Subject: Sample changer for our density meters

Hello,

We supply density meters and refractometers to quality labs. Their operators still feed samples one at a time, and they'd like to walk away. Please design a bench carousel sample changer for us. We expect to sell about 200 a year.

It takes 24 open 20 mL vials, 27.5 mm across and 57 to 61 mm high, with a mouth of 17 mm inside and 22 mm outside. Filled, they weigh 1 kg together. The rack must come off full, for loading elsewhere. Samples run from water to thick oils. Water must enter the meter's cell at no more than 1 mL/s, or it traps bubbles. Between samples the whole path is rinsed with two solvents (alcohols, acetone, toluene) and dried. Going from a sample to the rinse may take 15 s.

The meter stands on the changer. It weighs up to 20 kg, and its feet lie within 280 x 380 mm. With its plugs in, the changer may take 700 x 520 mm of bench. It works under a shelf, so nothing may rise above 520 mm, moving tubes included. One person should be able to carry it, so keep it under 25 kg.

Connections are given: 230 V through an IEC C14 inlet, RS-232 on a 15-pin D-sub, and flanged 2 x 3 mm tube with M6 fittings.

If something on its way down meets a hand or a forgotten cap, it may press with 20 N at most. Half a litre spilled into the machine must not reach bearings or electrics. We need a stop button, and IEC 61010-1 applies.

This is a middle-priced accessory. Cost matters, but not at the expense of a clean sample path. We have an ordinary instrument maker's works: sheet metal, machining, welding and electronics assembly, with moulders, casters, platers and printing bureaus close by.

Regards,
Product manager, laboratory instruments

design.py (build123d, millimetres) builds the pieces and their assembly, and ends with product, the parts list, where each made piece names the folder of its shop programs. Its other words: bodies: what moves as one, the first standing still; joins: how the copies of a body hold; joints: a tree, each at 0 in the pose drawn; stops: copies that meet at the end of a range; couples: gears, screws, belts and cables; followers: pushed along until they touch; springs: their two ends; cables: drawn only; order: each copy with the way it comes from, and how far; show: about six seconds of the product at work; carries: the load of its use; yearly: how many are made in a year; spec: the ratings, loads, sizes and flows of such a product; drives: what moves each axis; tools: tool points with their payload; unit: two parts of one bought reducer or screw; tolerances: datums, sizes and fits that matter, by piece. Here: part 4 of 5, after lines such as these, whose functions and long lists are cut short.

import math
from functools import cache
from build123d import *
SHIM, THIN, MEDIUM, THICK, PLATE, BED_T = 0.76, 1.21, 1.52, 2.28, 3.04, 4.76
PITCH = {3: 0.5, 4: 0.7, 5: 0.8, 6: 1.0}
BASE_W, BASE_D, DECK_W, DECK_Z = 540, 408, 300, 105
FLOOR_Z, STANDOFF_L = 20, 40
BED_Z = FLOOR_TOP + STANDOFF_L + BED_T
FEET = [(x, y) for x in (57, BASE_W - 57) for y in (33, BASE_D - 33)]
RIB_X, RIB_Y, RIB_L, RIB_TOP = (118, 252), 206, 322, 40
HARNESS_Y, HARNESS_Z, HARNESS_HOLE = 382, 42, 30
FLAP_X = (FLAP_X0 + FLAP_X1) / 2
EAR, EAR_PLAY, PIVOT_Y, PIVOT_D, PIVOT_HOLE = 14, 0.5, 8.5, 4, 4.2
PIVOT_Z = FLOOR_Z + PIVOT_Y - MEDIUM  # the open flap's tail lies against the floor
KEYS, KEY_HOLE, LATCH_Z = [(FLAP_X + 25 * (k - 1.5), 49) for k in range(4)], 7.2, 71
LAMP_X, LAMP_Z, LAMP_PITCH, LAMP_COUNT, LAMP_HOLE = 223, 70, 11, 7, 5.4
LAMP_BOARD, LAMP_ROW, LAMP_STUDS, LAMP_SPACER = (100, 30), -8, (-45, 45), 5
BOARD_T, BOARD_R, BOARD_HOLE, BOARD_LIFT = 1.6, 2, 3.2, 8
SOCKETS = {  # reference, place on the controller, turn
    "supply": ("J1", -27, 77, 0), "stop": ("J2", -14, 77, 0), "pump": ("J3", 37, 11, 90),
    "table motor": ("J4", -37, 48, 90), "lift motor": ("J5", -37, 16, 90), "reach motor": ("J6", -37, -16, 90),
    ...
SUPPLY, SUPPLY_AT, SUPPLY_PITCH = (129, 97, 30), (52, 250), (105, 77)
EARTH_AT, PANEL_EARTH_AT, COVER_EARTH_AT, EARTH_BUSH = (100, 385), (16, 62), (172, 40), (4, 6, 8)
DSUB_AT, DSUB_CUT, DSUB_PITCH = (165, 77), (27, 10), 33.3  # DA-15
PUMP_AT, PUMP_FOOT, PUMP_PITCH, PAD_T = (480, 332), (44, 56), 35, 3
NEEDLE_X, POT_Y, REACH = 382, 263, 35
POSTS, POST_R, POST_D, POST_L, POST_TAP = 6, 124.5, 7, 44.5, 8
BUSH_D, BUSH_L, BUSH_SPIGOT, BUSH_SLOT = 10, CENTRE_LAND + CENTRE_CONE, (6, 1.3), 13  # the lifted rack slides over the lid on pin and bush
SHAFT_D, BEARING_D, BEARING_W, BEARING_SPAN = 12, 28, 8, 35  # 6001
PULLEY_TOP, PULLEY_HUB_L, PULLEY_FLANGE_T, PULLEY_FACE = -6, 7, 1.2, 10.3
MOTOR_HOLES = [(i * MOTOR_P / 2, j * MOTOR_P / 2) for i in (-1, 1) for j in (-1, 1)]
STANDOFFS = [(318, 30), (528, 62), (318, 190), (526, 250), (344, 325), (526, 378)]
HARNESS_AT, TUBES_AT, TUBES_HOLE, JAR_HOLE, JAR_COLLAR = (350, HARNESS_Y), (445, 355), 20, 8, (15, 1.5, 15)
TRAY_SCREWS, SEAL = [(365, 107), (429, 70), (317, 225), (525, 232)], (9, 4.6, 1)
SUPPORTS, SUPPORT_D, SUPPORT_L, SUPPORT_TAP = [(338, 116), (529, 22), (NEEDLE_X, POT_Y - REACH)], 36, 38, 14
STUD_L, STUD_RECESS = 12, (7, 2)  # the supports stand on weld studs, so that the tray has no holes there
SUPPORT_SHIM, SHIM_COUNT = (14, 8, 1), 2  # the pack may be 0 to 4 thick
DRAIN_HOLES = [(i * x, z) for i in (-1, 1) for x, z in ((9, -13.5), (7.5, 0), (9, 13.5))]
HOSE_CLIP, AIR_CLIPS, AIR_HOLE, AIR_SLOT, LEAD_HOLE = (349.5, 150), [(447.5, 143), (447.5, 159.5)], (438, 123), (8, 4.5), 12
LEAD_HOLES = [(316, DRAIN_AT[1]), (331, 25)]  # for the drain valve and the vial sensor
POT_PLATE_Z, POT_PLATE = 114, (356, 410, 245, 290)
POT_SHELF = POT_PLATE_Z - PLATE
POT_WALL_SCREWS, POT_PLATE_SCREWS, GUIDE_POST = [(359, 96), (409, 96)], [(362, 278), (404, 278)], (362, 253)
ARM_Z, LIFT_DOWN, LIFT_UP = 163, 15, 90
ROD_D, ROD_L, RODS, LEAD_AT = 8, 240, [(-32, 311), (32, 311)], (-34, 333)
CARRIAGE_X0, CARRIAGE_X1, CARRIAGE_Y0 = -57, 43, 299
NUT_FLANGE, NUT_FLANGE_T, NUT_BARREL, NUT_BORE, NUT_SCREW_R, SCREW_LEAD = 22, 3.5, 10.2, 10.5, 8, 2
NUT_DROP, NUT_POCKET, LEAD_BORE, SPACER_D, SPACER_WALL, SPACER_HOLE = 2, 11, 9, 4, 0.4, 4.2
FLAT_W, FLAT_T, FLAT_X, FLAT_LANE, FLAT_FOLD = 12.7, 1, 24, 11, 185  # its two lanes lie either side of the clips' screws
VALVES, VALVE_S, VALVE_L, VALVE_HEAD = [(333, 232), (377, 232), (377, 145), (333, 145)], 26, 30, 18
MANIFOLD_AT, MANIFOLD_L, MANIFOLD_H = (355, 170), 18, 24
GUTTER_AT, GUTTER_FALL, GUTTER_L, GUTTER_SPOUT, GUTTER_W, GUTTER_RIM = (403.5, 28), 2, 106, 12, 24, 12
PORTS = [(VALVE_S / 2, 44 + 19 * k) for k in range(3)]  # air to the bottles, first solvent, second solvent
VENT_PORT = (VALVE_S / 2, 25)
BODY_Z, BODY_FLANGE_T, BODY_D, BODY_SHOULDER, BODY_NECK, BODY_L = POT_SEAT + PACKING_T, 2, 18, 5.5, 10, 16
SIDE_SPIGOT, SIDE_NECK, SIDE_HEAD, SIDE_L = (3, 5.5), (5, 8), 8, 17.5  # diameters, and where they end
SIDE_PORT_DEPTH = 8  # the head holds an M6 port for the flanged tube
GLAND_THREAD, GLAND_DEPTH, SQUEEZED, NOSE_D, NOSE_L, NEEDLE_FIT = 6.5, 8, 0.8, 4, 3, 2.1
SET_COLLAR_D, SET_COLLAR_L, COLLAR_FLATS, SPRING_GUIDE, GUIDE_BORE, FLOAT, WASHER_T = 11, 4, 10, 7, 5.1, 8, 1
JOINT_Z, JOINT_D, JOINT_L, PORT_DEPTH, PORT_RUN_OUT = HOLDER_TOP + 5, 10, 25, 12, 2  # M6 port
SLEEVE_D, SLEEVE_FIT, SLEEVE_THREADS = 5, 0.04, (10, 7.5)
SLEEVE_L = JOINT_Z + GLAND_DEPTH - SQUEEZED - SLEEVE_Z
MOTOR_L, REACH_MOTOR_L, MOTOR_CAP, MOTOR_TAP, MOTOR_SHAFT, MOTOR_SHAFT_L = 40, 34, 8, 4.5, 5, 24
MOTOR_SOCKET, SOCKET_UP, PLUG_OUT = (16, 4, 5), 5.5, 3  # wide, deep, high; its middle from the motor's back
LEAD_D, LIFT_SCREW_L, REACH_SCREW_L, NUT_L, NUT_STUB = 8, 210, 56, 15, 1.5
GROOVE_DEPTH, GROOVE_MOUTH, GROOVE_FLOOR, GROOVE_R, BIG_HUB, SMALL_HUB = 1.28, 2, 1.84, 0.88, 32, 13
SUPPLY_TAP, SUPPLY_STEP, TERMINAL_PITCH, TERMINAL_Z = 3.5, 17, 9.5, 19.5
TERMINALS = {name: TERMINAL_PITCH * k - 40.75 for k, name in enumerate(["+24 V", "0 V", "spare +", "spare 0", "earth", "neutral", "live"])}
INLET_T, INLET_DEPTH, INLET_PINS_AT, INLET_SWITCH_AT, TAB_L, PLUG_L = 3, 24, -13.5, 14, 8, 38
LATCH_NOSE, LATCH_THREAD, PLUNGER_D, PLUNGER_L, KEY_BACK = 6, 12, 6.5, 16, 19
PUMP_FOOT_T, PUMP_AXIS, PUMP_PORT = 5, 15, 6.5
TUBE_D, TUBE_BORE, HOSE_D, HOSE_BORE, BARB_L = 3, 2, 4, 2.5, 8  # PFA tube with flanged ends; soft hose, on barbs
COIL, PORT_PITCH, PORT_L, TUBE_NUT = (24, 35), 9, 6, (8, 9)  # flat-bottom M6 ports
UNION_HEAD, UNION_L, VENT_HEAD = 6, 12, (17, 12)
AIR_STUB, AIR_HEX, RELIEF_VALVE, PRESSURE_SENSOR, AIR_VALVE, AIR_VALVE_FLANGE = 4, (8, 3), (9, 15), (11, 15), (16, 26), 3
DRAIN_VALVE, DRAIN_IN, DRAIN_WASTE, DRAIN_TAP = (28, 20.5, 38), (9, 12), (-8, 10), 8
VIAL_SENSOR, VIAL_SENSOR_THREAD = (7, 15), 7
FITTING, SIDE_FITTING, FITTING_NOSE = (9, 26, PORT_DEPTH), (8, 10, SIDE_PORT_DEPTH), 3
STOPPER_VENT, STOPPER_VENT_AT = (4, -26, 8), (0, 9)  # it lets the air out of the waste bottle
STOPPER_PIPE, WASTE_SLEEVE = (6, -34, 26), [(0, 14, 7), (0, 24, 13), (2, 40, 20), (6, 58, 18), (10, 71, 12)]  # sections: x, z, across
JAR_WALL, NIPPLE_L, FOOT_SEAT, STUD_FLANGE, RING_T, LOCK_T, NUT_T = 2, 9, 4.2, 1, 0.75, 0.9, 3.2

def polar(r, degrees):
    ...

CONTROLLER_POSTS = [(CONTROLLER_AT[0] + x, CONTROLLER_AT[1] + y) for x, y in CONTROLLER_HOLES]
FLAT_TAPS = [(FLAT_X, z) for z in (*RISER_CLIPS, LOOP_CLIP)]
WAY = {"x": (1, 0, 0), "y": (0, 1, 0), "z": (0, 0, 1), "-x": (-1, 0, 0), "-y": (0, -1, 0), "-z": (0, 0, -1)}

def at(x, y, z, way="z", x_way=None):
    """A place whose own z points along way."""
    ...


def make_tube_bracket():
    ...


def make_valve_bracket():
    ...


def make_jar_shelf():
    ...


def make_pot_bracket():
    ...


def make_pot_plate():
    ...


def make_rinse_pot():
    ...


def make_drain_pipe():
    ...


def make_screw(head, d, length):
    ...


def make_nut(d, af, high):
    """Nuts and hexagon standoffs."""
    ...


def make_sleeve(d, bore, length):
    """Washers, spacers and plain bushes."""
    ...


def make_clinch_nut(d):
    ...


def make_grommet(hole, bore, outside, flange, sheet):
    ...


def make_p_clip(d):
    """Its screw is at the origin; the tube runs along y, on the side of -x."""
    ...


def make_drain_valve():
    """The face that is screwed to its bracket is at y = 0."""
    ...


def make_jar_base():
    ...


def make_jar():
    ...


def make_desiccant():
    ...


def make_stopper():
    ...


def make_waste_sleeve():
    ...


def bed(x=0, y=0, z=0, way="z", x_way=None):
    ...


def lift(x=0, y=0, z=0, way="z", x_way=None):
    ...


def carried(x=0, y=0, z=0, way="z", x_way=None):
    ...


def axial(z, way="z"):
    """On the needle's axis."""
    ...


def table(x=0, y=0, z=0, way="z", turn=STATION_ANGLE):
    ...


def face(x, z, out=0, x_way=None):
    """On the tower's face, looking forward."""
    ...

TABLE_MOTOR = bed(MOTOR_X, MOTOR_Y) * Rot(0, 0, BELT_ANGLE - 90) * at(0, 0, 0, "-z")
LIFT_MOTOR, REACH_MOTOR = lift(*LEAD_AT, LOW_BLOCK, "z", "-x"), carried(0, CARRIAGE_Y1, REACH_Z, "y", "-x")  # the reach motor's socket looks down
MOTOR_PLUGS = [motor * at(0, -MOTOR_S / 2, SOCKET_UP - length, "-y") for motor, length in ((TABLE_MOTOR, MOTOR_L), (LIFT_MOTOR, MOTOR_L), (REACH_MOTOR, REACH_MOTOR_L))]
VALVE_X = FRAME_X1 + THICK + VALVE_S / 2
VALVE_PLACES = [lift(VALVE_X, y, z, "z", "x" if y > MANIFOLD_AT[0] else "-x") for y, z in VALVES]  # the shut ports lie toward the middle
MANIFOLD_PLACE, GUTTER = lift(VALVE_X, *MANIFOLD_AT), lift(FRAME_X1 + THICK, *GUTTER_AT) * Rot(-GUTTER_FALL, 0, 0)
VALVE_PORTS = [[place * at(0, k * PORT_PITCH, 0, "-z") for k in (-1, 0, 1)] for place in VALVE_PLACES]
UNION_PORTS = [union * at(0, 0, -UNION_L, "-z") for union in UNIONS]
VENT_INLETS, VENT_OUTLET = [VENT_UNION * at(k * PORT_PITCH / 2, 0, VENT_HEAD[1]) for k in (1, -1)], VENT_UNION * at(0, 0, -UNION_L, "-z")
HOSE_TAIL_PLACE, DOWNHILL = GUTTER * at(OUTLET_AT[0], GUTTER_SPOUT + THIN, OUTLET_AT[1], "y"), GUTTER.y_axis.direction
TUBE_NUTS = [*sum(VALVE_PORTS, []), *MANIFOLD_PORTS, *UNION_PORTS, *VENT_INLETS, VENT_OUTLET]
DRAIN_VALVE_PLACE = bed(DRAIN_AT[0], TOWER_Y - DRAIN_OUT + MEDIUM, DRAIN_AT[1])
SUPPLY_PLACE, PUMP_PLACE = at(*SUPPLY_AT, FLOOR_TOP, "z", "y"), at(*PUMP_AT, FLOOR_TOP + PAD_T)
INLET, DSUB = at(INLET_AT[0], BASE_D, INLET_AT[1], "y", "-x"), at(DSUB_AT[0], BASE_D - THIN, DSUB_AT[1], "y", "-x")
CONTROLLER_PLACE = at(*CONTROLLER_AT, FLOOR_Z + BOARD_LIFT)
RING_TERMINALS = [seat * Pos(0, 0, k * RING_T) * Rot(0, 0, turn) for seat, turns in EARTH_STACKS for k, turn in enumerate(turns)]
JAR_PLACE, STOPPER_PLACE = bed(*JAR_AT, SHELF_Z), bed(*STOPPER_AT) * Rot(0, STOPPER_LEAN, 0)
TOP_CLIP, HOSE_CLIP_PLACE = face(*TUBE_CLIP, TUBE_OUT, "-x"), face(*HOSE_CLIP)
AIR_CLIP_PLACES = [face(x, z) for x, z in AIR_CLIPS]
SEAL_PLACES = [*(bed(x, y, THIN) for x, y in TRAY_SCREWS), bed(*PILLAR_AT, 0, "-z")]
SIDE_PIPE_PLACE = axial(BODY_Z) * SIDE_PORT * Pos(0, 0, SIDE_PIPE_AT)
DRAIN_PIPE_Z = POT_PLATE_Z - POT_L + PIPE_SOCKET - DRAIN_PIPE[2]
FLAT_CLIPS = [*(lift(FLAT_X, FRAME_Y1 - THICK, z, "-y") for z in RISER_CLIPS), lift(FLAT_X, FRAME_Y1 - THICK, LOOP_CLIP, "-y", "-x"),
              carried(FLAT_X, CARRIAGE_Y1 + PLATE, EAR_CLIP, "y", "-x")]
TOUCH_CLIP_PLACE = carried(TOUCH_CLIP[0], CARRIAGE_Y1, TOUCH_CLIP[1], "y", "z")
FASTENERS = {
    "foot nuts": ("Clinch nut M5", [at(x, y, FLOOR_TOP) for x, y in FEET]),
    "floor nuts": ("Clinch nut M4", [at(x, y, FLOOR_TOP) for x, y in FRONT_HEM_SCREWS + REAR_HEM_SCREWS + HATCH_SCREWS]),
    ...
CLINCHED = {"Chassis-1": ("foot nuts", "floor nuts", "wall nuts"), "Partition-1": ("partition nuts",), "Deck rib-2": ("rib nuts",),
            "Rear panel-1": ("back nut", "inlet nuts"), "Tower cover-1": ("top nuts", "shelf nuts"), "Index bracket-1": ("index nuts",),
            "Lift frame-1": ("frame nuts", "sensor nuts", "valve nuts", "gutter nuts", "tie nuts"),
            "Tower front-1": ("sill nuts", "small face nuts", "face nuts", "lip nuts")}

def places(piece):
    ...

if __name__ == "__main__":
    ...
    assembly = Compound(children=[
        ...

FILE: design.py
        *[face(x, z) * make_grommet(LEAD_HOLE, 8, 15, 2, MEDIUM) for x, z in LEAD_HOLES],  # Face grommet
        bed() * make_tube_bracket(),  # Tube bracket-1
        *[place * make_p_clip(3) for place in (TOP_CLIP, *AIR_CLIP_PLACES, TOUCH_CLIP_PLACE)],  # Tube clip
        HOSE_CLIP_PLACE * make_p_clip(7),  # Hose clip-1
        bed() * make_valve_bracket(),  # Valve bracket-1
        DRAIN_VALVE_PLACE * make_drain_valve(),  # Drain valve-1
        STOPPER_PLACE * make_stopper(),  # Waste stopper-1
        STOPPER_PLACE * Pos(0, 0, STOPPER_PIPE[1]) * make_sleeve(STOPPER_PIPE[0], 4, STOPPER_PIPE[2] - STOPPER_PIPE[1]),  # Stopper pipe-1
        STOPPER_PLACE * Pos(*STOPPER_VENT_AT, STOPPER_VENT[1]) * make_sleeve(STOPPER_VENT[0], 3, STOPPER_VENT[2] - STOPPER_VENT[1]),  # Stopper vent-1
        STOPPER_PLACE * make_waste_sleeve(),  # Hose sleeve-1
        bed() * make_pot_bracket(),  # Pot bracket-1
        bed() * make_pot_plate(),  # Pot plate-1
        axial(POT_PLATE_Z) * make_rinse_pot(),  # Rinse pot-1
        axial(DRAIN_PIPE_Z) * make_drain_pipe(),  # Drain pipe-1
        bed(*GUIDE_POST, POT_SHELF, "-z") * make_nut(3, 5.5, 12),  # Guard post-1
        *[place * make_nut(4, 7, NUT_T) for place in (TOP_CLIP * at(0, 0, -MEDIUM, "-z"), *(bed(x, y, POT_SHELF - THICK, "-z") for x, y in POT_PLATE_SCREWS))],  # Nut M4
        bed() * make_jar_shelf(),  # Jar shelf-1
        JAR_PLACE * make_jar_base(),  # Jar base-1
        JAR_PLACE * make_jar(),  # Drying jar-1
        JAR_PLACE * make_desiccant(),  # Desiccant-1
        *[place * make_clinch_nut(3) for place in places("Clinch nut M3")],  # Clinch nut M3
        *[place * make_clinch_nut(4) for place in places("Clinch nut M4")],  # Clinch nut M4
        *[place * make_clinch_nut(5) for place in places("Clinch nut M5")],  # Clinch nut M5
        *[place * make_screw("countersunk", 3, 8) for place in places("Countersunk screw M3x8")],  # Countersunk screw M3x8
        *[place * make_screw("countersunk", 4, 12) for place in places("Countersunk screw M4x12")],  # Countersunk screw M4x12
        *[place * make_screw("pan", 3, 4) for place in places("Pan screw M3x4")],  # Pan screw M3x4
        *[place * make_screw("pan", 3, 5) for place in places("Pan screw M3x5")],  # Pan screw M3x5
        *[place * make_screw("pan", 3, 6) for place in places("Pan screw M3x6")],  # Pan screw M3x6
        *[place * make_screw("pan", 3, 8) for place in places("Pan screw M3x8")],  # Pan screw M3x8
        *[place * make_screw("pan", 3, 30) for place in places("Pan screw M3x30")],  # Pan screw M3x30
        *[place * make_screw("pan", 4, 6) for place in places("Pan screw M4x6")],  # Pan screw M4x6
        *[place * make_screw("pan", 4, 8) for place in places("Pan screw M4x8")],  # Pan screw M4x8
        *[place * make_screw("pan", 4, 10) for place in places("Pan screw M4x10")],  # Pan screw M4x10
        *[place * make_screw("pan", 5, 8) for place in places("Pan screw M5x8")],  # Pan screw M5x8
        *[place * make_screw("cap", 3, 16) for place in places("Thread lock cap screw M3x16")],  # Thread lock cap screw M3x16
        *[place * make_screw("cap", 3, 45) for place in places("Thread lock cap screw M3x45")],  # Thread lock cap screw M3x45
        *[place * make_screw("countersunk", 3, 8) for place in places("Thread lock countersunk screw M3x8")],  # Thread lock countersunk screw M3x8
        *[place * make_screw("pan", 3, 4) for place in places("Thread lock screw M3x4")],  # Thread lock screw M3x4
        *[place * make_screw("pan", 3, 6) for place in places("Thread lock screw M3x6")],  # Thread lock screw M3x6
        *[place * make_screw("pan", 3, 8) for place in places("Thread lock screw M3x8")],  # Thread lock screw M3x8
        *[place * make_screw("pan", 3, 12) for place in places("Thread lock screw M3x12")],  # Thread lock screw M3x12
        *[place * make_screw("pan", 4, 10) for place in places("Thread lock screw M4x10")],  # Thread lock screw M4x10
        *[place * make_screw("set", 3, 4) for place in places("Thread lock set screw M3x4")],  # Thread lock set screw M3x4
        *[place * make_screw("set", 4, 4) for place in places("Thread lock set screw M4x4")],  # Thread lock set screw M4x4
        *[place * make_screw("set", 4, 6) for place in places("Thread lock set screw M4x6")],  # Thread lock set screw M4x6
        *[place * make_screw("set", 4, 10) for place in places("Thread lock set screw M4x10")],  # Thread lock set screw M4x10
        *[place * make_screw("set", 5, 12) for place in places("Thread lock set screw M5x12")],  # Thread lock set screw M5x12
        *[place * make_screw("small head", 4, 10) for place in places("Thread lock small head screw M4x10")],  # Thread lock small head screw M4x10
    ])


# ---------------------------------------------------------------- product
def made(folder, material, finish):
    return {"folder": folder, "material": material, "finish": finish}


def unit(name, material, finish, grams, *threads, **more):
    return {"bought": name, "material": material, "finish": finish, "grams": grams, **({"threads": list(threads)} if threads else {}), **more}


def thread(male, d, start, end, pitch=None):
    return {"male": male, "d": d, "pitch": pitch or PITCH[d], "from": list(start), "to": list(end)}


def axial_thread(male, d, z0, z1, pitch=None):
    return thread(male, d, (0, 0, z0), (0, 0, z1), pitch)


def names(piece, count, first=1):
    return [f"{piece}-{k}" for k in range(first, first + count)]


def copies(*uses):
    """The names of the fasteners of these uses."""
    found, count = [], {}
    for use, (piece, spots) in FASTENERS.items():
        if use in uses:
            found += names(piece, len(spots), count.get(piece, 0) + 1)
        count[piece] = count.get(piece, 0) + len(spots)
    return found


def point(place, x=0, y=0, z=0):
    return [round(v, 3) for v in (place * Pos(x, y, z)).position]


def put(what, way="z", travel=60):
    way = WAY[way] if isinstance(way, str) else way
    return {"put": [what] if isinstance(what, str) else what, "from": list(way), "travel": travel}


def steps_by_way(what, spots, travel):
    """One step for each direction that these copies come from."""
    ways = [tuple(round(v, 4) for v in place.z_axis.direction) for place, _ in zip(spots, what)]
    return [put([name for name, w in zip(what, ways) if w == way], way, travel) for way in dict.fromkeys(ways)]


def fit(*uses):
    """The steps for the fasteners of these uses."""
    steps = []
    for use in uses:
        piece, spots = FASTENERS[use]
        steps += steps_by_way(copies(use), spots, 4 if piece.startswith("Clinch") else int(piece.split("x")[-1]) + 2)
    return steps


def group(name, *steps):
    return {"group": name, "steps": list(steps)}


def first(*what):
    return {"put": list(what)}


def clinch(host):
    return [first(host), *fit(*CLINCHED[host])]


CREAM, MIRROR, STEEL = "#e4dcc6 paint", "polished stainless steel", "stainless steel"
STANDARDS = {"pan screw": "ISO7045", "screw": "ISO7045", "cap screw": "ISO4762", "countersunk screw": "ISO10642",
             "set screw": "ISO4026", "clinch nut": "CLINCH"}
MOTOR_THREADS = [thread(False, 3, (x, y, 0), (x, y, -MOTOR_TAP)) for x, y in MOTOR_HOLES]
NUT_THREADS = [thread(False, 3, (*polar(NUT_SCREW_R, 90 * k), 0), (*polar(NUT_SCREW_R, 90 * k), -NUT_FLANGE_T)) for k in range(4)]

TABLE_STEPPER = "stepper motor NEMA 17, 40 long, 5 mm D shaft, 24 V 0.85 A, 0.36 N m, with socket"
LIFT_STEPPER = "lead screw stepper motor NEMA 17, 40 long, 24 V 1.7 A, Tr8 x 2 x 210, nut with tapped flange"
REACH_STEPPER = "lead screw stepper motor NEMA 17, 34 long, 24 V 1.3 A, Tr8 x 2 x 56, nut with tapped flange"
LATCH, STOP = "magnetic push latch, M10 barrel", "latching push button 18 x 24, 16 mm hole, normally closed, 24 V 5 A"
INLET_NAME, JAR = "mains inlet IEC C14 with two-pole switch and 2 A fuse, 250 V, screw flange", "drying jar 66 x 115 with desiccant, M10 nipple"

PIECES = {
    "Chassis": made("chassis", "steel DC01", CREAM),
    "Belt hatch": made("belt_hatch", "steel DC01", CREAM),
    "Partition": made("partition", "steel DC01", CREAM),
    "Deck rib": made("deck_rib", "steel DC01", CREAM),
    "Key box": made("key_box", "steel DC01", CREAM),
    "Flap": made("flap", "steel DC01", CREAM),
    "Flap pin": made("flap_pin", "stainless steel 303", STEEL),
    "Base cover": made("base_cover", "steel DC01", CREAM),
    "Rear panel": made("rear_panel", "steel DC01", CREAM),
    "Pump pad": made("pump_pad", "rubber", "black rubber"),
    "Air block": made("air_block", "aluminium 6061-T6", "aluminium"),
    "Controller board": made("controller", "FR4", "green"),
    "Lamp board": made("lamp_board", "FR4", "green"),
    "Bed plate": made("bed_plate", "aluminium 5052-H32", CREAM),
    "Tray": made("tray", "stainless steel 304", MIRROR),
    "Tray side": made("tray_side", "stainless steel 304", MIRROR),
    "Tray collar": made("tray_collar", "stainless steel 304", MIRROR),
    "Jar collar": made("jar_collar", "aluminium 6061-T6", "aluminium"),
    "Ring support": made("ring_support", "acetal (POM)", "white plastic"),
    "Sensor pillar": made("sensor_pillar", "stainless steel 304", STEEL),
    "Sensor bracket": made("sensor_bracket", "stainless steel 304", STEEL),
    "Bearing housing": made("bearing_housing", "aluminium 6061-T6", "aluminium"),
    "Bearing spacer": made("bearing_spacer", "aluminium 6061-T6", "aluminium"),
    "Inner spacer": made("inner_spacer", "aluminium 6061-T6", "aluminium"),
    "Spindle": made("spindle", "stainless steel 303", STEEL),
    "Slit hub": made("slit_hub", "stainless steel 303", STEEL),
    "Slit disc": made("slit_disc", "stainless steel 304", STEEL),
    "Index bracket": made("index_bracket", "steel DC01", "zinc steel"),
    "Table hub": made("table_hub", "aluminium 6061-T6", "aluminium"),
    "Drum": made("drum", "stainless steel 304", MIRROR),
    "Drum lid": made("drum_lid", "stainless steel 304", STEEL),
    "Slot cover": made("slot_cover", "stainless steel 304", STEEL),
    "Rack disc": made("disc", "stainless steel 304", MIRROR),
    "Rack ring": made("ring", "stainless steel 304", MIRROR),
    "Rack post": made("post", "brass C360", "brass"),
    "Handle": made("handle", "stainless steel 304", MIRROR),
    "Centre pin": made("centre_pin", "stainless steel 303", STEEL),
    "Locating bush": made("locating_bush", "stainless steel 303", STEEL),
    "Tower front": made("tower_front", "steel DC01", CREAM),
    "Tower cover": made("tower_cover", "steel DC01", CREAM),
    "Tube bracket": made("tube_bracket", "stainless steel 304", STEEL),
    "Valve bracket": made("valve_bracket", "stainless steel 304", STEEL),
    "Jar shelf": made("jar_shelf", "stainless steel 304", STEEL),
    "Pot bracket": made("pot_bracket", "stainless steel 304", STEEL),
    "Pot plate": made("pot_plate", "stainless steel 304", STEEL),
    "Rinse pot": made("rinse_pot", "stainless steel 316", STEEL),
    "Drain pipe": made("drain_pipe", "stainless steel 316", STEEL),
    "Lift frame": made("lift_frame", "steel DC01", "black paint"),
    "Drip gutter": made("drip_gutter", "stainless steel 304", STEEL),
    "Gutter end": made("gutter_end", "stainless steel 304", STEEL),
    "Gutter outlet": made("gutter_outlet", "stainless steel 304", STEEL),
    "End block": made("end_block", "aluminium 6061-T6", "aluminium"),
    "Stop sleeve": made("stop_sleeve", "aluminium 6061-T6", "aluminium"),
    "Stop washer": made("stop_washer", "rubber", "black rubber"),
    "Carriage": made("carriage", "aluminium 6061-T6", "black anodised aluminium"),
    "Nut spacer": made("nut_spacer", "stainless steel 304", STEEL),
    "Touch flag": made("touch_flag", "stainless steel 304", STEEL),
    "Motor plate": made("motor_plate", "stainless steel 304", STEEL),
    "Lift flag": made("lift_flag", "stainless steel 304", STEEL),
    "Crosshead": made("crosshead", "aluminium 6061-T6", "aluminium"),
    "Needle arm": made("needle_arm", "bearing steel 100Cr6", "chrome"),
    "Needle holder": made("needle_holder", "brass C360", "nickel"),
    "Needle": made("needle", "stainless steel 316", STEEL),
    "Needle sleeve": {**made("needle_sleeve", "stainless steel 316", STEEL), "threads": [
        axial_thread(True, 5, NOSE_L, NOSE_L + SLEEVE_THREADS[0]), axial_thread(True, 5, SLEEVE_L - NOSE_L, SLEEVE_L - NOSE_L - SLEEVE_THREADS[1])]},
    "Packing body": {**made("packing_body", "stainless steel 316", STEEL), "threads": [axial_thread(False, 5, BODY_L, BODY_L - GLAND_THREAD)]},
    "Needle joint": {**made("needle_joint", "stainless steel 316", STEEL), "threads": [
        axial_thread(False, 5, 0, GLAND_THREAD), axial_thread(False, 6, JOINT_L, JOINT_L - PORT_DEPTH + PORT_RUN_OUT)]},
    "Side pipe": {**made("side_pipe", "stainless steel 316", STEEL), "threads": [axial_thread(False, 6, SIDE_L, SIDE_L - SIDE_PORT_DEPTH + PORT_RUN_OUT)]},
    "Face packing": made("face_packing", "foam", "white plastic"),
    "Set collar": {**made("set_collar", "stainless steel 303", STEEL), "threads": [axial_thread(False, 5, 0, SET_COLLAR_L)]},
    "Needle spring": made("needle_spring", "stainless steel 304", STEEL),

    "Table motor": unit(TABLE_STEPPER, "laminated steel", "black paint", 276, *MOTOR_THREADS),
    "Table motor shaft": unit(TABLE_STEPPER, "stainless steel 303", "ground steel", 4),
    "Lift motor": unit(LIFT_STEPPER, "laminated steel", "black paint", 274, *MOTOR_THREADS),
    "Lift screw": unit(LIFT_STEPPER, "stainless steel 304", "rolled steel", 70, axial_thread(True, LEAD_D, 3, LIFT_SCREW_L, SCREW_LEAD)),
    "Lift nut": unit(LIFT_STEPPER, "brass", "brass", 14, axial_thread(False, LEAD_D, -5, NUT_L - 5, SCREW_LEAD), *NUT_THREADS),
    "Reach motor": unit(REACH_STEPPER, "laminated steel", "black paint", 215, *MOTOR_THREADS),
    "Reach screw": unit(REACH_STEPPER, "stainless steel 304", "rolled steel", 21, axial_thread(True, LEAD_D, 3, REACH_SCREW_L, SCREW_LEAD)),
    "Reach nut": unit(REACH_STEPPER, "brass", "brass", 14, axial_thread(False, LEAD_D, -5, NUT_L - 5, SCREW_LEAD), *NUT_THREADS),
    "Table pulley": unit("timing pulley HTD 3M, 96 teeth, 9 mm belt, bore 12", "aluminium 6061", "aluminium", 225,
                         thread(False, 4, (SHAFT_D / 2, 0, PULLEY_HUB_L / 2), (BIG_HUB / 2, 0, PULLEY_HUB_L / 2))),
    "Motor pulley": unit("timing pulley HTD 3M, 16 teeth, 9 mm belt, bore 5", "aluminium 6061", "aluminium", 7,
                         thread(False, 3, (MOTOR_SHAFT / 2, 0, PULLEY_HUB_L / 2), (SMALL_HUB / 2, 0, PULLEY_HUB_L / 2))),
    "Timing belt": unit("timing belt HTD 3M, 3 mm pitch, 9 wide, endless, 612 long, 204 teeth", "rubber", "black rubber", 12, flexible=True),
    "Bearing outer ring": {"bought": "BEARING 6001"},
    "Bearing inner ring": {"bought": "BEARING 6001"},
    "Bore circlip": unit("bore circlip DIN 472 28 x 1.2, groove 29.4 x 1.3", "spring steel", "blackened spring steel", 1.8, flexible=True),
    "Shaft circlip": unit("shaft circlip DIN 471 12 x 1, groove 11.5 x 1.1", "spring steel", "blackened spring steel", 0.5, flexible=True),
    "Guide rod": unit("hardened and ground shaft 8 h6 x 240", "bearing steel", "ground steel", 94),
    "Ball bush": unit("linear ball bush 8 x 15 x 45, long, 431 N", "bearing steel", "ground steel", 31),
    "Bronze bush": unit("sintered bronze bush 8 x 12 x 12", "sintered bronze", "bronze", 5),
    "Guide pin": {"bought": "ISO2338 6x60"},
    "Home pin": {"bought": "ISO2338 4x30"},
    "Slit pin": {"bought": "ISO2338 3x6", "finish": STEEL},
    "Motor plug": unit("crimp plug for the motor's socket, 6 ways, 2 mm pitch, 2 A", "pa6", "natural white nylon", 0.4),
    "Home sensor": unit("slotted photo sensor, home switch, 5 mm slot, 5 V, with lead", "pc", "black plastic", 3),
    "Vial sensor": unit("side-looking reflective photo sensor M6, 5 V, with lead", "stainless steel 303", STEEL, 5, axial_thread(True, 6, 0, -VIAL_SENSOR_THREAD)),
    "Power supply": unit("enclosed power supply 230 V to 24 V 108 W, 4.5 A, 129 x 97 x 30", "aluminium", "aluminium", 340, *[
        thread(False, 3, (x, y, 0), (x, y, SUPPLY_TAP)) for x in (-SUPPLY_PITCH[0] / 2, SUPPLY_PITCH[0] / 2) for y in (-SUPPLY_PITCH[1] / 2, SUPPLY_PITCH[1] / 2)]),
    "Mains inlet": unit(INLET_NAME, "pa6", "black plastic", 28),
    "Mains switch": unit(INLET_NAME, "pc", "red plastic", 1.5),
    "Mains plug": unit("IEC C13 connector, moulded on its cord", "pvc", "#ddd5bb plastic", 30),
    "Data socket": unit("D-sub socket DA-15 with M3 inserts", "zinc steel", "zinc steel", 9, *[thread(False, 3, (x, 0, 0), (x, 0, -4.5)) for x in (-DSUB_PITCH / 2, DSUB_PITCH / 2)]),
    "Jack post": unit("D-sub jack post M3 x 5 + 5", "brass", "nickel", 0.9, axial_thread(True, 3, 0, -5)),
    "Data plug": unit("D-sub plug DA-15, moulded on its cord", "pvc", "#ddd5bb plastic", 28),
    "Ring terminal": unit("crimp ring terminal M4, 0.5-1.5 mm2", "copper, tinned", "tin", 0.6),
    "Earth stud": {"bought": "STUD M4x12"},
    "Earth nut": {"bought": "ISO4032 M4"},
    "Lock washer": unit("spring lock washer M4, DIN 127 B, 4.1 x 7.6 x 0.9", "zinc steel", "zinc steel", 0.2),
    "Earth bush": unit("tapped weld stud 6 x 8, M4, ISO 13918 IT, copper plated", "mild steel S235", "copper plated steel", 1.2,
                       axial_thread(False, 4, EARTH_BUSH[2], STUD_FLANGE / 2)),
    "Key": unit("miniature panel push button M7, 1 A", "pa6", "black plastic", 2.5, axial_thread(True, 7, -THIN, 4, 0.75)),
    "Key nut": unit("thin panel nut M7x0.75, hexagon 10, 2 thick, brass", "brass", "nickel", 0.8, axial_thread(False, 7, 0, 2, 0.75)),
    "Stop switch": unit(STOP, "pc", "black plastic", 9, axial_thread(True, 16, 0, -12, 1)),
    "Stop button": unit(STOP, "pc", "#e02a18 plastic", 1),
    "Panel nut": unit("thin panel nut M16x1, hexagon 19, 2.5 thick, brass", "brass", "nickel", 2.4, axial_thread(False, 16, 0, 2.5, 1)),
    "Blanking plug": unit("blanking plug 18 x 21 for a 16 mm hole", "pa6", "#e4dcc6 plastic", 0.8, flexible=True),
    "Amber LED": {"bought": "LED 5", "finish": "#ffb020 plastic"},
    "Green LED": {"bought": "LED 5", "finish": "#8fd030 plastic"},
    "Weld bush": unit("tapped weld stud 5 x 5, M3, ISO 13918 IT, copper plated", "mild steel S235", "copper plated steel", 0.6,
                      axial_thread(False, 3, LAMP_SPACER, STUD_FLANGE / 2)),
    "Board standoff": {"bought": "STANDOFF M3x8"},
    "Weld stud": unit("weld stud M4 x 12, ISO 13918 PT, stainless steel A2", "stainless steel 304", STEEL, 1, axial_thread(True, 4, 2, STUD_L)),
    "Shim ring": unit("shim ring 8 x 14 x 1, DIN 988", "stainless steel 304", STEEL, 0.8),
    "Bonded seal": unit("bonded seal M4, 4.6 x 9 x 1, stainless steel with an FKM lip", "stainless steel 316", STEEL, 0.3),
    "Bed standoff": unit("hexagon spacer M4 x 40, tapped through, 7 across flats, brass", "brass", "brass", 11, axial_thread(False, 4, 0, STANDOFF_L)),
    "Guard post": unit("hexagon standoff M3 x 12, female-female, 5.5 across flats", "stainless steel 303", STEEL, 2, axial_thread(False, 3, 0, 12)),
    "Push latch": unit(LATCH, "pom", "grey plastic", 4, axial_thread(True, 10, 0, -LATCH_THREAD, 1.5)),
    "Latch plunger": unit(LATCH, "pom", "white plastic", 2),
    "Foot": unit("rubber foot 30 x 20 with moulded-in washer, screw hole M5, 21 kg", "rubber", "black rubber", 14),
    "Partition bush": unit("nylon snap bush (grommet), hole 30, panel 1.2", "pa6", "black plastic", 0.9, flexible=True),
    **{f"{name} bush": unit(f"nylon snap bush (grommet), hole {hole}, panel 4.8", "pa6", "black plastic", hole / 25, flexible=True)
       for name, hole in (("Harness", HARNESS_HOLE), ("Tube", TUBES_HOLE), ("Jar", JAR_HOLE))},
    "Reach buffer": unit("rubber buffer ring 8 x 14 x 9", "rubber", "black rubber", 1.1),
    "Face grommet": unit("rubber grommet for a 12 mm hole, 12 x 8, 1.5 mm panel", "rubber", "black rubber", 0.9, flexible=True),
    "Tube clip": unit("nylon P-clip 3 mm, 10 wide, M4, natural", "pa6", "natural white nylon", 0.5, flexible=True),
    "Flat clip": unit("nylon flat cable clamp for 10 ways, M3, natural", "pa6", "natural white nylon", 0.6),
    "Hose clip": unit("nylon P-clip 7 mm, 10 wide, M4, natural", "pa6", "natural white nylon", 0.7, flexible=True),
    "Air pump": unit("diaphragm air pump 24 V 6 W, 100 kPa at most, 3 L/min, M3 inserts in its foot", "pa6", "black plastic", 95,
                     *[thread(False, 3, (k * PUMP_PITCH / 2, 0, 0), (k * PUMP_PITCH / 2, 0, PUMP_FOOT_T)) for k in (-1, 1)]),
    "Hose barb": unit("hose barb M5 for hose 2.5 x 4, with sealing ring", "brass", "nickel", 2, axial_thread(True, 5, 0, -AIR_STUB)),
    "Relief valve": unit("miniature air relief valve M5, opens at 80 kPa, with sealing ring", "brass", "nickel", 6, axial_thread(True, 5, 0, -AIR_STUB)),
    "Pressure sensor": unit("gauge pressure sensor M5, 0 to 100 kPa, 5 V, output 0.5 to 4.5 V, with sealing ring and lead", "pa6", "black plastic", 4,
                            axial_thread(True, 5, 0, -AIR_STUB)),
    "Air valve": unit("proportional solenoid valve 24 V 2 W, 2 bar, orifice 1, shut tight with no current, flange with seals", "stainless steel 303", STEEL, 38),
    "Valve": unit("three-way PTFE solenoid valve 24 V 3 W, 2 bar, M6 ports", "ptfe", "white plastic", 110,
                  *[thread(False, 6, (0, k * PORT_PITCH, 0), (0, k * PORT_PITCH, PORT_L)) for k in (-1, 0, 1)]),
    "Air manifold": unit("tee block, two M6 ports and a barb for hose 2.5 x 4", "pp", "white plastic", 9,
                         *[thread(False, 6, (0, k * PORT_PITCH / 2, MANIFOLD_H), (0, k * PORT_PITCH / 2, MANIFOLD_H - PORT_L)) for k in (-1, 1)]),
    "Drain valve": unit("two-way PTFE solenoid valve 24 V 3 W, 2 bar", "ptfe", "dark grey plastic", 70,
                        *[thread(False, 3, (x, 0, z), (x, DRAIN_TAP, z)) for x, z in DRAIN_HOLES]),
    "Bulkhead union": unit("bulkhead union M10x1 with two M6 ports, for flanged tube 2 x 3", "ptfe", "white plastic", 3.5, axial_thread(True, 10, 0, -UNION_L, 1),
                           axial_thread(False, 6, UNION_HEAD, UNION_HEAD - PORT_L), axial_thread(False, 6, -UNION_L, PORT_L - UNION_L)),
    "Vent union": unit("bulkhead Y union M10x1 with three M6 ports, for flanged tube 2 x 3", "ptfe", "white plastic", 7, axial_thread(True, 10, 0, -UNION_L, 1),
                       axial_thread(False, 6, -UNION_L, PORT_L - UNION_L),
                       *[thread(False, 6, (k * PORT_PITCH / 2, 0, VENT_HEAD[1]), (k * PORT_PITCH / 2, 0, VENT_HEAD[1] - PORT_L)) for k in (-1, 1)]),
    "Hose tail": unit("weld-on hose tail 8 x 20", "stainless steel 304", STEEL, 4),
    "Union nut": unit("thin panel nut M10x1, hexagon 14, 3 thick, brass", "brass", "nickel", 2.4, axial_thread(False, 10, 0, 3, 1)),
    "Tube nut": unit("short tube fitting M6 for flanged tube 2 x 3", "pp", "#f2ecd8 plastic", 0.5, axial_thread(True, 6, 1, 0.5 - PORT_L)),
    "Jar base": unit(JAR, "pp", "#f0ead8 plastic", 28, axial_thread(True, 10, 0, -NIPPLE_L, 1.5)),
    "Drying jar": unit(JAR, "pc", "clear", 50),
    "Desiccant": unit(JAR, "silica gel", "#e8d9b8 plastic", 75),
    "Waste stopper": unit("rubber stopper 38/28 x 24 with two bores", "rubber", "black rubber", 26),
    "Stopper pipe": unit("PTFE tube 6 x 4", "ptfe", "white plastic", 1.8),
    "Stopper vent": unit("PTFE tube 4 x 3", "ptfe", "white plastic", 0.4),
    "Hose sleeve": unit("silicone hose sleeve for tube 6", "silicone", "#1273c4 rubber", 9),
    "Side fitting": unit("tube fitting M6 with short head, for flanged tube 2 x 3", "ptfe", "#f2ecd8 plastic", 1.2, axial_thread(True, 6, 0, FITTING_NOSE - SIDE_PORT_DEPTH)),
    "Tube fitting": unit("tube fitting M6 for flanged tube 2 x 3", "ptfe", "#f2ecd8 plastic", 3, axial_thread(True, 6, 0, FITTING_NOSE - PORT_DEPTH)),
    "O-ring": {"bought": "ORING 2x1", "material": "rubber FFKM"},
    "Thumb screw": unit("knurled thumb screw M4 x 10, with collar, head 16 x 9.5", "stainless steel 303", STEEL, 8.5, axial_thread(True, 4, 0, -10)),
    "Pin retainer": unit("push-on retaining washer for a 4 mm pin", "spring steel", "blackened spring steel", 0.3, flexible=True),
    "Needle clip": {"bought": "DIN6799 4", "finish": STEEL},
    "Spring washer": {"bought": "ISO7089 M5", "finish": STEEL},
    "Lock nut": {"bought": "ISO4035 M5", "finish": STEEL},
    "Thin nut M6": {"bought": "ISO4035 M6", "finish": STEEL},
    "Thin nut M10": {"bought": "ISO4035 M10"},
    "Nut M4": {"bought": "ISO4032 M4", "finish": STEEL},
    "Thread lock small head screw M4x10": unit("countersunk socket screw M4 x 10 with small head of 6, A2", "stainless steel 304", STEEL, 0.9, axial_thread(True, 4, -1, -10)),
    **{piece: {"bought": f"{STANDARDS[kind]} {size}", "finish": STEEL}
       for piece, _ in FASTENERS.values() for kind, size in [piece.removeprefix("Thread lock ").rsplit(" ", 1)] for kind in [kind.lower()] if kind in STANDARDS},
}

BODIES = {
    "frame": [],
    "table": ["Spindle-1", *names("Bearing inner ring", 2), "Inner spacer-1", "Shaft circlip-1", "Table pulley-1", "Slit hub-1", "Slit pin-1", "Slit disc-1",
              "Table hub-1", "Drum-1", "Drum lid-1", "Slot cover-1", "Rack disc-1", "Rack ring-1", *names("Rack post", POSTS), "Handle-1", "Centre pin-1", "Locating bush-1",
              *copies("big pulley", "slit hub", "slit disc", "hub", "lid", "post heads", "post feet", "handle")],
    "table rotor": ["Table motor shaft-1", "Motor pulley-1", *copies("small pulley")],
    "carriage": ["Carriage-1", *names("Ball bush", 2), *names("Bronze bush", 2), "Motor plate-1", "Lift flag-1", "Reach motor-1", "Motor plug-3",
                 *names("Home sensor", 2, 6), "Tube clip-4", "Flat clip-5",
                 *copies("motor plate", "reach motor", "flag", "reach sensor", "touch sensor", "carriage clip", "ear clip")],
    "lift nut": ["Lift nut-1", *names("Nut spacer", 2), "Touch flag-1", *copies("lift nut", "touch flag")],
    "lift rotor": ["Lift screw-1"],
    "arm": ["Needle arm-1", "Crosshead-1", "Guide pin-1", "Home pin-1", "Reach nut-1", "Reach buffer-1", "Needle holder-1", "Spring washer-1", "Needle spring-1",
            *copies("reach nut", "crosshead", "holder")],
    "reach rotor": ["Reach screw-1"],
    "needle": ["Needle-1", "Needle sleeve-1", "Face packing-1", "Packing body-1", "Side pipe-1", "Side fitting-1", *names("O-ring", 2), "Set collar-1",
               "Needle clip-1", "Lock nut-1", "Needle joint-1", "Tube fitting-1"],
    "flap": ["Flap-1"],
    "stopper": ["Waste stopper-1", "Stopper pipe-1", "Stopper vent-1", "Hose sleeve-1"],
}

JOINS = [
    *[[nut, host, "press"] for host, uses in CLINCHED.items() for nut in copies(*uses)],
    *[[name, "Chassis-1", "press"] for name in ["Earth stud-1", "Earth stud-3", *names("Board standoff", len(CONTROLLER_POSTS))]],
    ["Earth stud-2", "Rear panel-1", "press"],
    *[[name, "Chassis-1", "weld"] for name in ("Partition-1", "Deck rib-1", "Deck rib-2", "Key box-1")],  # spot welds
    *[[name, "Base cover-1", "weld"] for name in [*names("Weld bush", 2), "Earth bush-1"]],
    *[[name, "Tray-1", "weld"] for name in [*names("Tray side", 2), "Tray collar-1", *names("Weld stud", len(SUPPORTS))]], ["Drum lid-1", "Drum-1", "weld"], ["Slot cover-1", "Drum lid-1", "weld"],
    ["Gutter end-1", "Drip gutter-1", "weld"], ["Gutter outlet-1", "Drip gutter-1", "weld"], ["Hose tail-1", "Gutter outlet-1", "weld"],
    ["Rinse pot-1", "Pot plate-1", "solder"], ["Drain pipe-1", "Rinse pot-1", "solder"],
    ["Needle-1", "Needle sleeve-1", "solder"], ["Side pipe-1", "Packing body-1", "solder"],
    *[[name, "Lamp board-1", "solder"] for name in ["Amber LED-1", *names("Green LED", LAMP_COUNT - 1)]],
    ["Face packing-1", "Packing body-1", "snap"],
    ["Jar collar-1", "Bed plate-1", "glue"],
    *[[name, "Carriage-1", "glue"] for name in names("Ball bush", 2)], *[[name, "Carriage-1", "press"] for name in names("Bronze bush", 2)],
    ["Guide pin-1", "Crosshead-1", "press"], ["Home pin-1", "Crosshead-1", "press"], ["Slit pin-1", "Slit hub-1", "press"], ["Centre pin-1", "Rack disc-1", "press"],
    *[[name, "Spindle-1", "press"] for name in names("Bearing inner ring", 2)],
    ["Stopper vent-1", "Waste stopper-1", "press"], ["Stopper pipe-1", "Waste stopper-1", "press"], ["Hose sleeve-1", "Stopper pipe-1", "press"],
    # The plugs are held by their sprung contacts
    ["Mains plug-1", "Mains inlet-1", "press"], ["Data plug-1", "Data socket-1", "press"],
    *[[plug, f"{axis} motor-1", "press"] for plug, axis in zip(names("Motor plug", 3), ("Table", "Lift", "Reach"))],
    *[[name, f"Guide rod-{k % 2 + 1}", "press"] for k, name in enumerate(names("Stop washer", 4))], ["Reach buffer-1", "Needle arm-1", "press"],
    ["Blanking plug-1", "Base cover-1", "snap"], ["Bore circlip-1", "Bearing housing-1", "snap"], ["Shaft circlip-1", "Spindle-1", "snap"],
    ["Pin retainer-1", "Flap pin-1", "press"], ["Pin retainer-2", "Flap pin-1", "press"], ["Needle clip-1", "Needle sleeve-1", "snap"],
    ["Partition bush-1", "Partition-1", "snap"], *[[f"{name} bush-1", "Bed plate-1", "snap"] for name in ("Harness", "Tube", "Jar")],
    *[[name, "Tower front-1", "snap"] for name in names("Face grommet", 2)],
    ["Rack disc-1", "Drum lid-1", "rests"],  # centred by its pin and driven by its bush; with the needle raised and drawn back, it is lifted by 2.5 and slid forward
]

# The stop button, the mains rocker, the four keys and the latch's plunger move as sold, but have no joints here
JOINTS = [
    # Only the controller's firmware, which this design doesn't include, keeps the table and the reach still while the needle is down.
    {"name": "table", "type": "hinge", "on": "frame", "moves": "table", "at": point(table()), "axis": [0, 0, 1]},
    {"name": "table rotor", "type": "hinge", "on": "frame", "moves": "table rotor", "at": point(TABLE_MOTOR), "axis": [0, 0, 1]},
    # The whole range is that over the rack; over the rinse pot a sensor stops the lift at pot depth.
    {"name": "lift", "type": "slide", "on": "frame", "moves": "lift nut", "at": point(carried(*LEAD_AT)), "axis": [0, 0, 1],
     "range": [-LIFT_DOWN, LIFT_UP], "after": {"reach": REACH}},
    {"name": "lift rotor", "type": "hinge", "on": "frame", "moves": "lift rotor", "at": point(LIFT_MOTOR), "axis": [0, 0, 1]},
    # A touch anywhere but where the packing lands stops the lift and raises it again. The lift's range and depths are the carriage's:
    # while the packing is pressed, the nut stands NUT_DROP lower.
    {"name": "touch", "type": "slide", "on": "lift nut", "moves": "carriage", "at": point(carried(*LEAD_AT)), "axis": [0, 0, 1], "range": [0, NUT_DROP],
     "holds_by": "load"},
    {"name": "reach", "type": "slide", "on": "carriage", "moves": "arm", "at": point(carried(0, CARRIAGE_Y0)), "axis": [0, -1, 0],
     "range": [0, REACH], "after": {"lift": LIFT_UP}},
    {"name": "reach rotor", "type": "hinge", "on": "carriage", "moves": "reach rotor", "at": point(REACH_MOTOR), "axis": [0, 1, 0]},
    {"name": "float", "type": "slide", "on": "arm", "moves": "needle", "at": point(axial(ARM_Z)), "axis": [0, 0, 1], "range": [0, FLOAT]},
    # A push 3 degrees past shut frees the latch; the range begins at shut
    {"name": "flap", "type": "hinge", "on": "frame", "moves": "flap", "at": [FLAP_X, PIVOT_Y, PIVOT_Z], "axis": [1, 0, 0], "range": [0, 90],
     "holds_by": ["Latch plunger-1", "Flap-1"]},
    {"name": "stopper", "type": "ball", "on": "frame", "moves": "stopper", "at": point(STOPPER_PLACE, WASTE_SLEEVE[-1][0], 0, WASTE_SLEEVE[-1][1]),
     "axis": [0, 0, 1], "slack": True},
]

# Wires and tubes are laid as each group goes in, and have no steps of their own
ORDER = [
    *clinch("Chassis-1"),
    put(["Earth stud-1", "Earth stud-3", *names("Board standoff", len(CONTROLLER_POSTS))], "-z", 15),
    group("partition", *clinch("Partition-1")), put("@partition", "z", 100),
    group("rib", *clinch("Deck rib-2")), put("@rib", "z", 100), put("Deck rib-1", "z", 100),
    put("Key box-1", "z", 100),
    put(names("Foot", len(FEET)), "-z", 20), *fit("feet"),
    put("Partition bush-1", "x", 10),
    {"put": names("Key", len(KEYS)), "path": [[0, 12, 0], [0, 0, 10], [0, 400, 0]]}, put(names("Key nut", len(KEYS)), "-y", 30),
    put(["Push latch-1", "Latch plunger-1"], "-y", 45), put("Thin nut M10-1", "y", 15),
    put("Flap-1", "-y", 30), put("Flap pin-1", "x", 135), {"put": ["Pin retainer-1"], "path": [[-6, 0, 0], [0, -20, 0]]}, put("Pin retainer-2", "x", 10),
    *[put(name, "z", 15) for name in [*names("Ring terminal", 3), "Lock washer-1", "Earth nut-1"]],
    {"put": ["Power supply-1"], "path": [[0, 0, 12], [0, 230, 0]]}, *fit("supply"),
    put("Controller board-1", "z", 100), *fit("controller"),
    # Each bearing is pressed on the bare spindle by its inner ring; the whole then slides into the housing.
    group("bearings",
          first("Spindle-1"), put(["Bearing outer ring-2", "Bearing inner ring-2"], "-z", 90), put(["Inner spacer-1", "Bearing spacer-1"], "-z", 80),
          put(["Bearing outer ring-1", "Bearing inner ring-1"], "-z", 55), put("Shaft circlip-1", "-z", 45)),
    group("spindle", first("Bearing housing-1"), put("@bearings", "z", 90), put("Bore circlip-1", "z", 50)),
    group("slit hub", first("Slit hub-1"), put("Slit pin-1", "-z", 8)),
    group("index", *clinch("Index bracket-1"), put(names("Home sensor", 2), "y", 20), *fit("table sensors")),
    group("lift nut", first("Lift nut-1"), put("Touch flag-1", "-z", 5), *fit("touch flag")),
    group("reach motor", first("Motor plate-1"), put(["Reach motor-1", "Reach screw-1"], "-y"), *fit("reach motor")),
    group("crosshead",
          first("Crosshead-1"), put("Guide pin-1", "-y", 12), put("Home pin-1", "x", 12), put("Needle arm-1", "-y", 12), *fit("crosshead"),
          put("Reach buffer-1", "-y", 125), put("Reach nut-1", "-y", 15), *fit("reach nut")),
    group("carriage",
          first("Carriage-1"), put(names("Ball bush", 2), "z", 50), put("Bronze bush-1", "-y", 15), put("Bronze bush-2", "y", 15),
          put("@lift nut", "-z", 15), put(names("Nut spacer", 2), "z", 50), *fit("lift nut"), put("Home sensor-7", "-x", 15), *fit("touch sensor"),
          put("Lift flag-1", "y", 10), *fit("flag"), put("Home sensor-6", "y", 10), *fit("reach sensor"),
          put("Tube clip-4", "y", 15), *fit("carriage clip"),
          put("@reach motor", "y"), *fit("motor plate"), put("Motor plug-3", "-z", 10), put("Flat clip-5", "y", 10), *fit("ear clip"), put("@crosshead", "y", 135)),
    group("slide",
          first("End block-1"), put(["Lift motor-1", "Lift screw-1"], "-z", 220), *fit("lift motor"), put(names("Guide rod", 2), "z", 20),
          put(names("Stop sleeve", 2), "z", 240), put(names("Stop washer", 2), "z", 200), put("@carriage", "z", 200),
          put(names("Stop washer", 2, 3), "z", 25), put("End block-2", "z", 25), *fit("rods")),
    group("gutter",
          first("Drip gutter-1"), put("Gutter end-1", -DOWNHILL, 5), put("Gutter outlet-1", DOWNHILL, 5), put("Hose tail-1", DOWNHILL, 5),
          put(names("Bulkhead union", len(PORTS)), DOWNHILL, 20), put(names("Union nut", len(PORTS)), -DOWNHILL, 14),
          put("Vent union-1", -DOWNHILL, 20), put("Union nut-4", DOWNHILL, 14)),
    group("lift",
          *clinch("Lift frame-1"), put(names("Home sensor", 3, 3), "x", 20), *fit("lift sensors"), put(names("Flat clip", len(FLAT_TAPS)), "-y", 15), *fit("frame clips"),
          {"put": ["@slide"], "path": [[0, 0, 30], [0, -110, 0]]}, *fit("blocks"),
          put([*names("Valve", len(VALVES)), "Air manifold-1"], "x", 20), *fit("valves"), put("@gutter", "x", 30), *fit("gutter"),
          *steps_by_way(names("Tube nut", len(TUBE_NUTS)), TUBE_NUTS, PORT_L + 1)),
    group("tower front", *clinch("Tower front-1"), put(names("Face grommet", 2), "-y", 20)),
    group("tray",
          first("Tray-1"), put("Tray side-1", "-x", 10), put("Tray side-2", "x", 10), put(["Tray collar-1", *names("Weld stud", len(SUPPORTS))]),
          *[put(names("Shim ring", len(SUPPORTS), 1 + k * len(SUPPORTS)), "z", 15) for k in range(SHIM_COUNT)],
          put([*names("Ring support", len(SUPPORTS)), "Sensor pillar-1"], "z", 20), put(f"Bonded seal-{len(SEAL_PLACES)}", "-z", 5), *fit("pillar")),
    group("bed",
          first("Bed plate-1"), put(names("Bed standoff", len(STANDOFFS)), "-z", 10), *fit("standoff heads"),
          put(["Harness bush-1", "Tube bush-1", "Jar bush-1"], "z", 15), put("Jar collar-1", "z", 20),
          put("Ring terminal-9", "-z", 10), put("Lock washer-6", "-z", 10), *fit("bed earth"),
          put("@spindle", "z", 40), *fit("housing"), put(["Table motor-1", "Table motor shaft-1"], "z", 30), *fit("table motor"),
          put("Motor plug-1", MOTOR_PLUGS[0].z_axis.direction, 10),
          put("Table pulley-1", "-z", 40), put("Motor pulley-1", "-z", 30), *fit("big pulley", "small pulley"), put("@slit hub", "-z", 20), *fit("slit hub"),
          {"put": ["Timing belt-1"], "in_place": "wound"},  # it is endless: slipped over both pulleys, and tightened by sliding the motor
          put("Slit disc-1", "-z", 15), *fit("slit disc"), put("@index", "-y", 15), *fit("index bracket"),
          put("@lift", "z", 60), *fit("frame"), put("Motor plug-2", MOTOR_PLUGS[1].z_axis.direction, 10), put("@tower front", "-y", 130),
          put("Ring terminal-10", "-z", 10), put("Lock washer-7", "-z", 10), *fit("sill"),
          put("@tray", "z", 100), put(names("Bonded seal", len(TRAY_SCREWS)), "z", 5), *fit("tray")),
    put("@bed", "z", 100), *fit("standoff feet"), put("Belt hatch-1", "-z", 15), *fit("hatch"),
    # The earth leads of bed and tower go on their stud through the open front.
    *[{"put": [name], "path": [[0, 0, 12], [0, -60, 0]]} for name in ("Ring terminal-7", "Ring terminal-8", "Lock washer-5", "Earth nut-4")],
    group("air block",
          first("Air block-1"), put(names("Hose barb", 2), "-x", 10), put(["Relief valve-1", "Pressure sensor-1"], "z", 10), put("Air valve-1", "x", 10), *fit("air valve")),
    {"put": ["@air block"], "path": [[0, 0, 4], [-18, 0, 0], [0, 160, 0]]}, *fit("air block"),
    *[{"put": [name], "path": [[0, 0, 5], [0, 110, 0]]} for name in ("Pump pad-1", "Air pump-1")], *fit("pump"),
    # The drain valve and the vial sensor go on while the covers are off; their plugs pass the holes in the tower's face.
    put("Tube bracket-1", "-y", 20),
    group("drain valve", first("Valve bracket-1"), put("Drain valve-1", "y", 30), *fit("drain valve")), put("@drain valve", "-y", 20), *fit("brackets"),
    group("vial sensor", first("Sensor bracket-1"), put("Vial sensor-1", "z", 15), put("Thin nut M6-1", "-z", 10)),
    put("@vial sensor", "-y", 20), {"put": ["Thumb screw-1"], "path": [[0, -30, 0], [0, 0, 100]]},
    group("rear panel",
          *clinch("Rear panel-1"), put("Earth stud-2", "y", 15),
          *[put(name, "-y", 15) for k in (2, 3) for name in (f"Ring terminal-{k + 2}", f"Lock washer-{k}", f"Earth nut-{k}")],
          put(["Mains inlet-1", "Mains switch-1"], "y", 40), *fit("inlet"), put("Data socket-1", "-y", 15), put(names("Jack post", 2), "y", 10)),
    put("@rear panel", "y", 50), *fit("rear hem"),
    group("lamp board", first("Lamp board-1"), put(["Amber LED-1", *names("Green LED", LAMP_COUNT - 1)], "-y", 10)),
    group("base cover",
          first("Base cover-1"), put([*names("Weld bush", 2), "Earth bush-1"], "y", 10), put("@lamp board", "y", 20), *fit("lamp board"),
          put("Ring terminal-6", "y", 10), put("Lock washer-4", "y", 10), *fit("cover earth"),
          put(["Stop switch-1", "Stop button-1"], "-y", 35), put("Panel nut-1", "y", 35), put("Blanking plug-1", "-y", 10)),
    put("@base cover", "-y", 420), *fit("front hem", "deck"),
    group("tower cover", *clinch("Tower cover-1")), put("@tower cover", "y", 130), *fit("tower sides", "tower top", "tower back"),
    put("Jar shelf-1", "x", 20), *fit("shelf"), put(["Jar base-1", "Drying jar-1", "Desiccant-1"], "z", 25), put("Thin nut M10-2", "-z", 20),
    put("Table hub-1", "z", 40), *fit("hub"), group("lid", first("Drum lid-1"), put("Slot cover-1", "-z", 10)),
    group("drum", first("Drum-1"), put("@lid", "z", 10)), put("@drum", "z", 100), *fit("lid"),
    put([*names("Tube clip", 3), "Hose clip-1"], "-y", 15), *fit("clips"), put("Nut M4-1", "y", 10),
    put("Pot bracket-1", "-y", 20), *fit("pot bracket"),
    group("pot", first("Pot plate-1"), put("Rinse pot-1", "z", 20), put("Drain pipe-1", "-z", 10), put("Guard post-1", "-z", 10), *fit("guard post")),
    put("@pot", "-y", 60), *fit("pot plate"),  # its nuts are tightened last, with the pot centred on the lowered packing
    *[{"put": [name], "path": [[0, 0, -6], [side, 0, 0]]} for name, side in zip(names("Nut M4", 2, 2), (-70, 70))],
    group("packing",
          first("Packing body-1"), put("Side pipe-1", SIDE_PIPE_PLACE.z_axis.direction, 15), put("Side fitting-1", SIDE_PIPE_PLACE.z_axis.direction, 15),
          put("Face packing-1", "-z", 5), put("O-ring-1", "z", 12)),
    {"put": ["@packing"], "path": [[0, 0, 10], [0, -60, 0]]},
    group("holder", first("Needle holder-1"), *[put(name, "-z", 25) for name in ("Spring washer-1", "Needle spring-1", "Set collar-1")]),
    put("@holder", "-y", 30), *fit("holder"),
    group("needle", first("Needle sleeve-1"), put("Needle-1", "-z", 75)), put("@needle", "z", 135), put("Needle clip-1", "-y", 20),
    put("Lock nut-1", "z", 20), put("O-ring-2", "z", 15), put("Needle joint-1", "z", 20), put("Tube fitting-1", "z", 20),
    group("rack",
          first("Rack disc-1"), put(["Centre pin-1", "Locating bush-1"], "-z", 10), put("Handle-1", "z", 10), *fit("handle"),
          put(names("Rack post", POSTS), "-z", 10), *fit("post heads"), put("Rack ring-1", "-z", 10), *fit("post feet")),
    {"put": ["@rack"], "path": [[0, 0, BUSH_L + 0.2], [0, -45, 0], [0, 0, 120]]},
    group("stopper",
          first("Waste stopper-1"), put(["Stopper pipe-1", "Stopper vent-1"], STOPPER_PLACE.z_axis.direction, 40), put("Hose sleeve-1", STOPPER_PLACE.z_axis.direction, 10)),
    put("@stopper", "-x", 60), put(["Mains plug-1", "Data plug-1"], "y", 25),
]


# ---------------------------------------------------------------- cables and tubes
def station(body, where, way):
    return [body, [round(v, 2) for v in where], [round(v, 3) for v in way.normalized()]]


def laid(r, *corners, body="frame"):
    """Straight runs whose corners are bent to the radius r."""
    p = [Vector(*c) for c in corners]
    stations = [station(body, p[0], p[1] - p[0])]
    for before, corner, after in zip(p, p[1:], p[2:]):
        into, out = (corner - before).normalized(), (after - corner).normalized()
        back = max(r * math.tan(math.radians(into.get_angle(out)) / 2), 2)
        stations += [station(body, corner - into * back, into), station(body, corner + out * back, out)]
    return stations + [station(body, p[-1], p[-1] - p[-2])]


def hung(start, end, *spots, body="frame"):
    """A free run through these spots, which move with the body, from one station to another."""
    p = [Vector(*c) for c in (start[1], *spots, end[1])]
    return [start, *[station(body, b, (b - a).normalized() + (c - b).normalized()) for a, b, c in zip(p, p[1:], p[2:])], end]


def port(place, x=0, y=0, z=0, way="z", body="frame"):
    return station(body, point(place, x, y, z), (place * at(0, 0, 0, way)).z_axis.direction)


def cable(d, finish, stations):
    return {"d": d, "finish": finish, "through": stations}


def wire(d, finish, *corners):
    return cable(d, finish, laid(3.6 * d, *corners))


def tube(*corners):
    return cable(TUBE_D, CLEAR_TUBE, laid(9.5, *corners))


def hose(*corners):
    return cable(HOSE_D, CLEAR_TUBE, laid(12.2, *corners))

def pair(*corners, d=1.2):
    """Two wires side by side."""
    return [wire(d, finish, *[Vector(*c) + Vector(k, k, k) * d for c in corners]) for k, finish in ((0.375, "red plastic"), (-0.375, BLACK))]


def high(x, y, z):
    return x, y, BED_Z + z


def socket(name, rise=0):
    """The plug in a socket of the controller, and the corner above it."""
    _, x, y, _ = SOCKETS[name]
    return [point(CONTROLLER_PLACE, x, y, z) for z in (BOARD_T + PLUG_H, LOOM_H + rise)]


def loom(name, up=True):
    """From a socket, behind the rib and through the partition; up: on through the bed."""
    u, v = LANES[name]
    y, z = HARNESS_Y + u, HARNESS_Z + v
    run = [*socket(name, v), (RIB_X[1] - 35, y, z + 24), (DECK_W - 25, y, z)]
    return run + [(HARNESS_AT[0] - v, y, z)] if up else run + [(HARNESS_AT[0] + 25, y, z)]


def riser(name, z):
    return [*loom(name), (*loom(name)[-1][:2], BED_Z + z)]


def down_the_bush(angle, z):
    """A lane of the tube bush, at the height z above the bed."""
    x, y = polar(5, angle)
    return high(TUBES_AT[0] + x, TUBES_AT[1] + y, z)


def nut(place, beyond=0):
    """Where a tube leaves its nut."""
    return point(place, z=TUBE_NUT[1] + beyond)


def valve(number, way, below=0):
    return nut(VALVE_PORTS[number - 1][way], below)


def bay(y, z, x=0):
    """In the plane of the valves' ports."""
    return point(lift(VALVE_X + x, y, z))


def plugged(k, beyond=0):
    return point(MOTOR_PLUGS[k], z=PLUG_OUT + beyond)


def coil_leads(k, angle, y):
    """They pass under the gutter, and rise outside it."""
    centre, x = Vector(point(VALVE_PLACES[k], z=VALVE_HEAD + 25)), HOSE_X + 0.5
    corner = Vector(x, y, centre.Z)
    return pair(*loom(f"valve {k + 1}", False), down_the_bush(angle, HARNESS_Z - BED_Z - 3), down_the_bush(angle, 8 + 3 * k), high(x, y, 8 + 3 * k),
                corner, centre + (corner - centre).normalized() * COIL[0] / 2)


def terminal(name, rise=0):
    return point(SUPPLY_PLACE, (SUPPLY[0] - SUPPLY_STEP) / 2, TERMINALS[name], TERMINAL_Z + rise)


def tab(x, y, back=0):
    return point(INLET, x, y, -INLET_DEPTH - TAB_L - back)


def crimp(k, back=0, out=0):
    return point(RING_TERMINALS[k], 17 + back, 0, 2.2 + out)


def to_union(k, y):
    """From above, at this y, back to a union."""
    x, z = PORTS[k]
    return [point(GUTTER, x, along_gutter(y, z), z), nut(UNION_PORTS[k])]


def to_vent(k, y):
    """From above, at this y, back to a port of the vent union."""
    x, z = VENT_PORT
    return [point(GUTTER, x + (0.5 - k) * PORT_PITCH, along_gutter(y, z), z), nut(VENT_INLETS[k])]


def along_gutter(y, z):
    return (y - GUTTER_AT[0] - polar(z, 90 - GUTTER_FALL)[0]) / polar(1, GUTTER_FALL)[0]


def in_clip(k, side, up=0, out=0):
    """Under one of the flat cable's clips; side counts away from its screw."""
    x, y, z = point(FLAT_CLIPS[k], -FLAT_LANE - side, 0, FLAT_T / 2 + out)
    return x, y, z + up
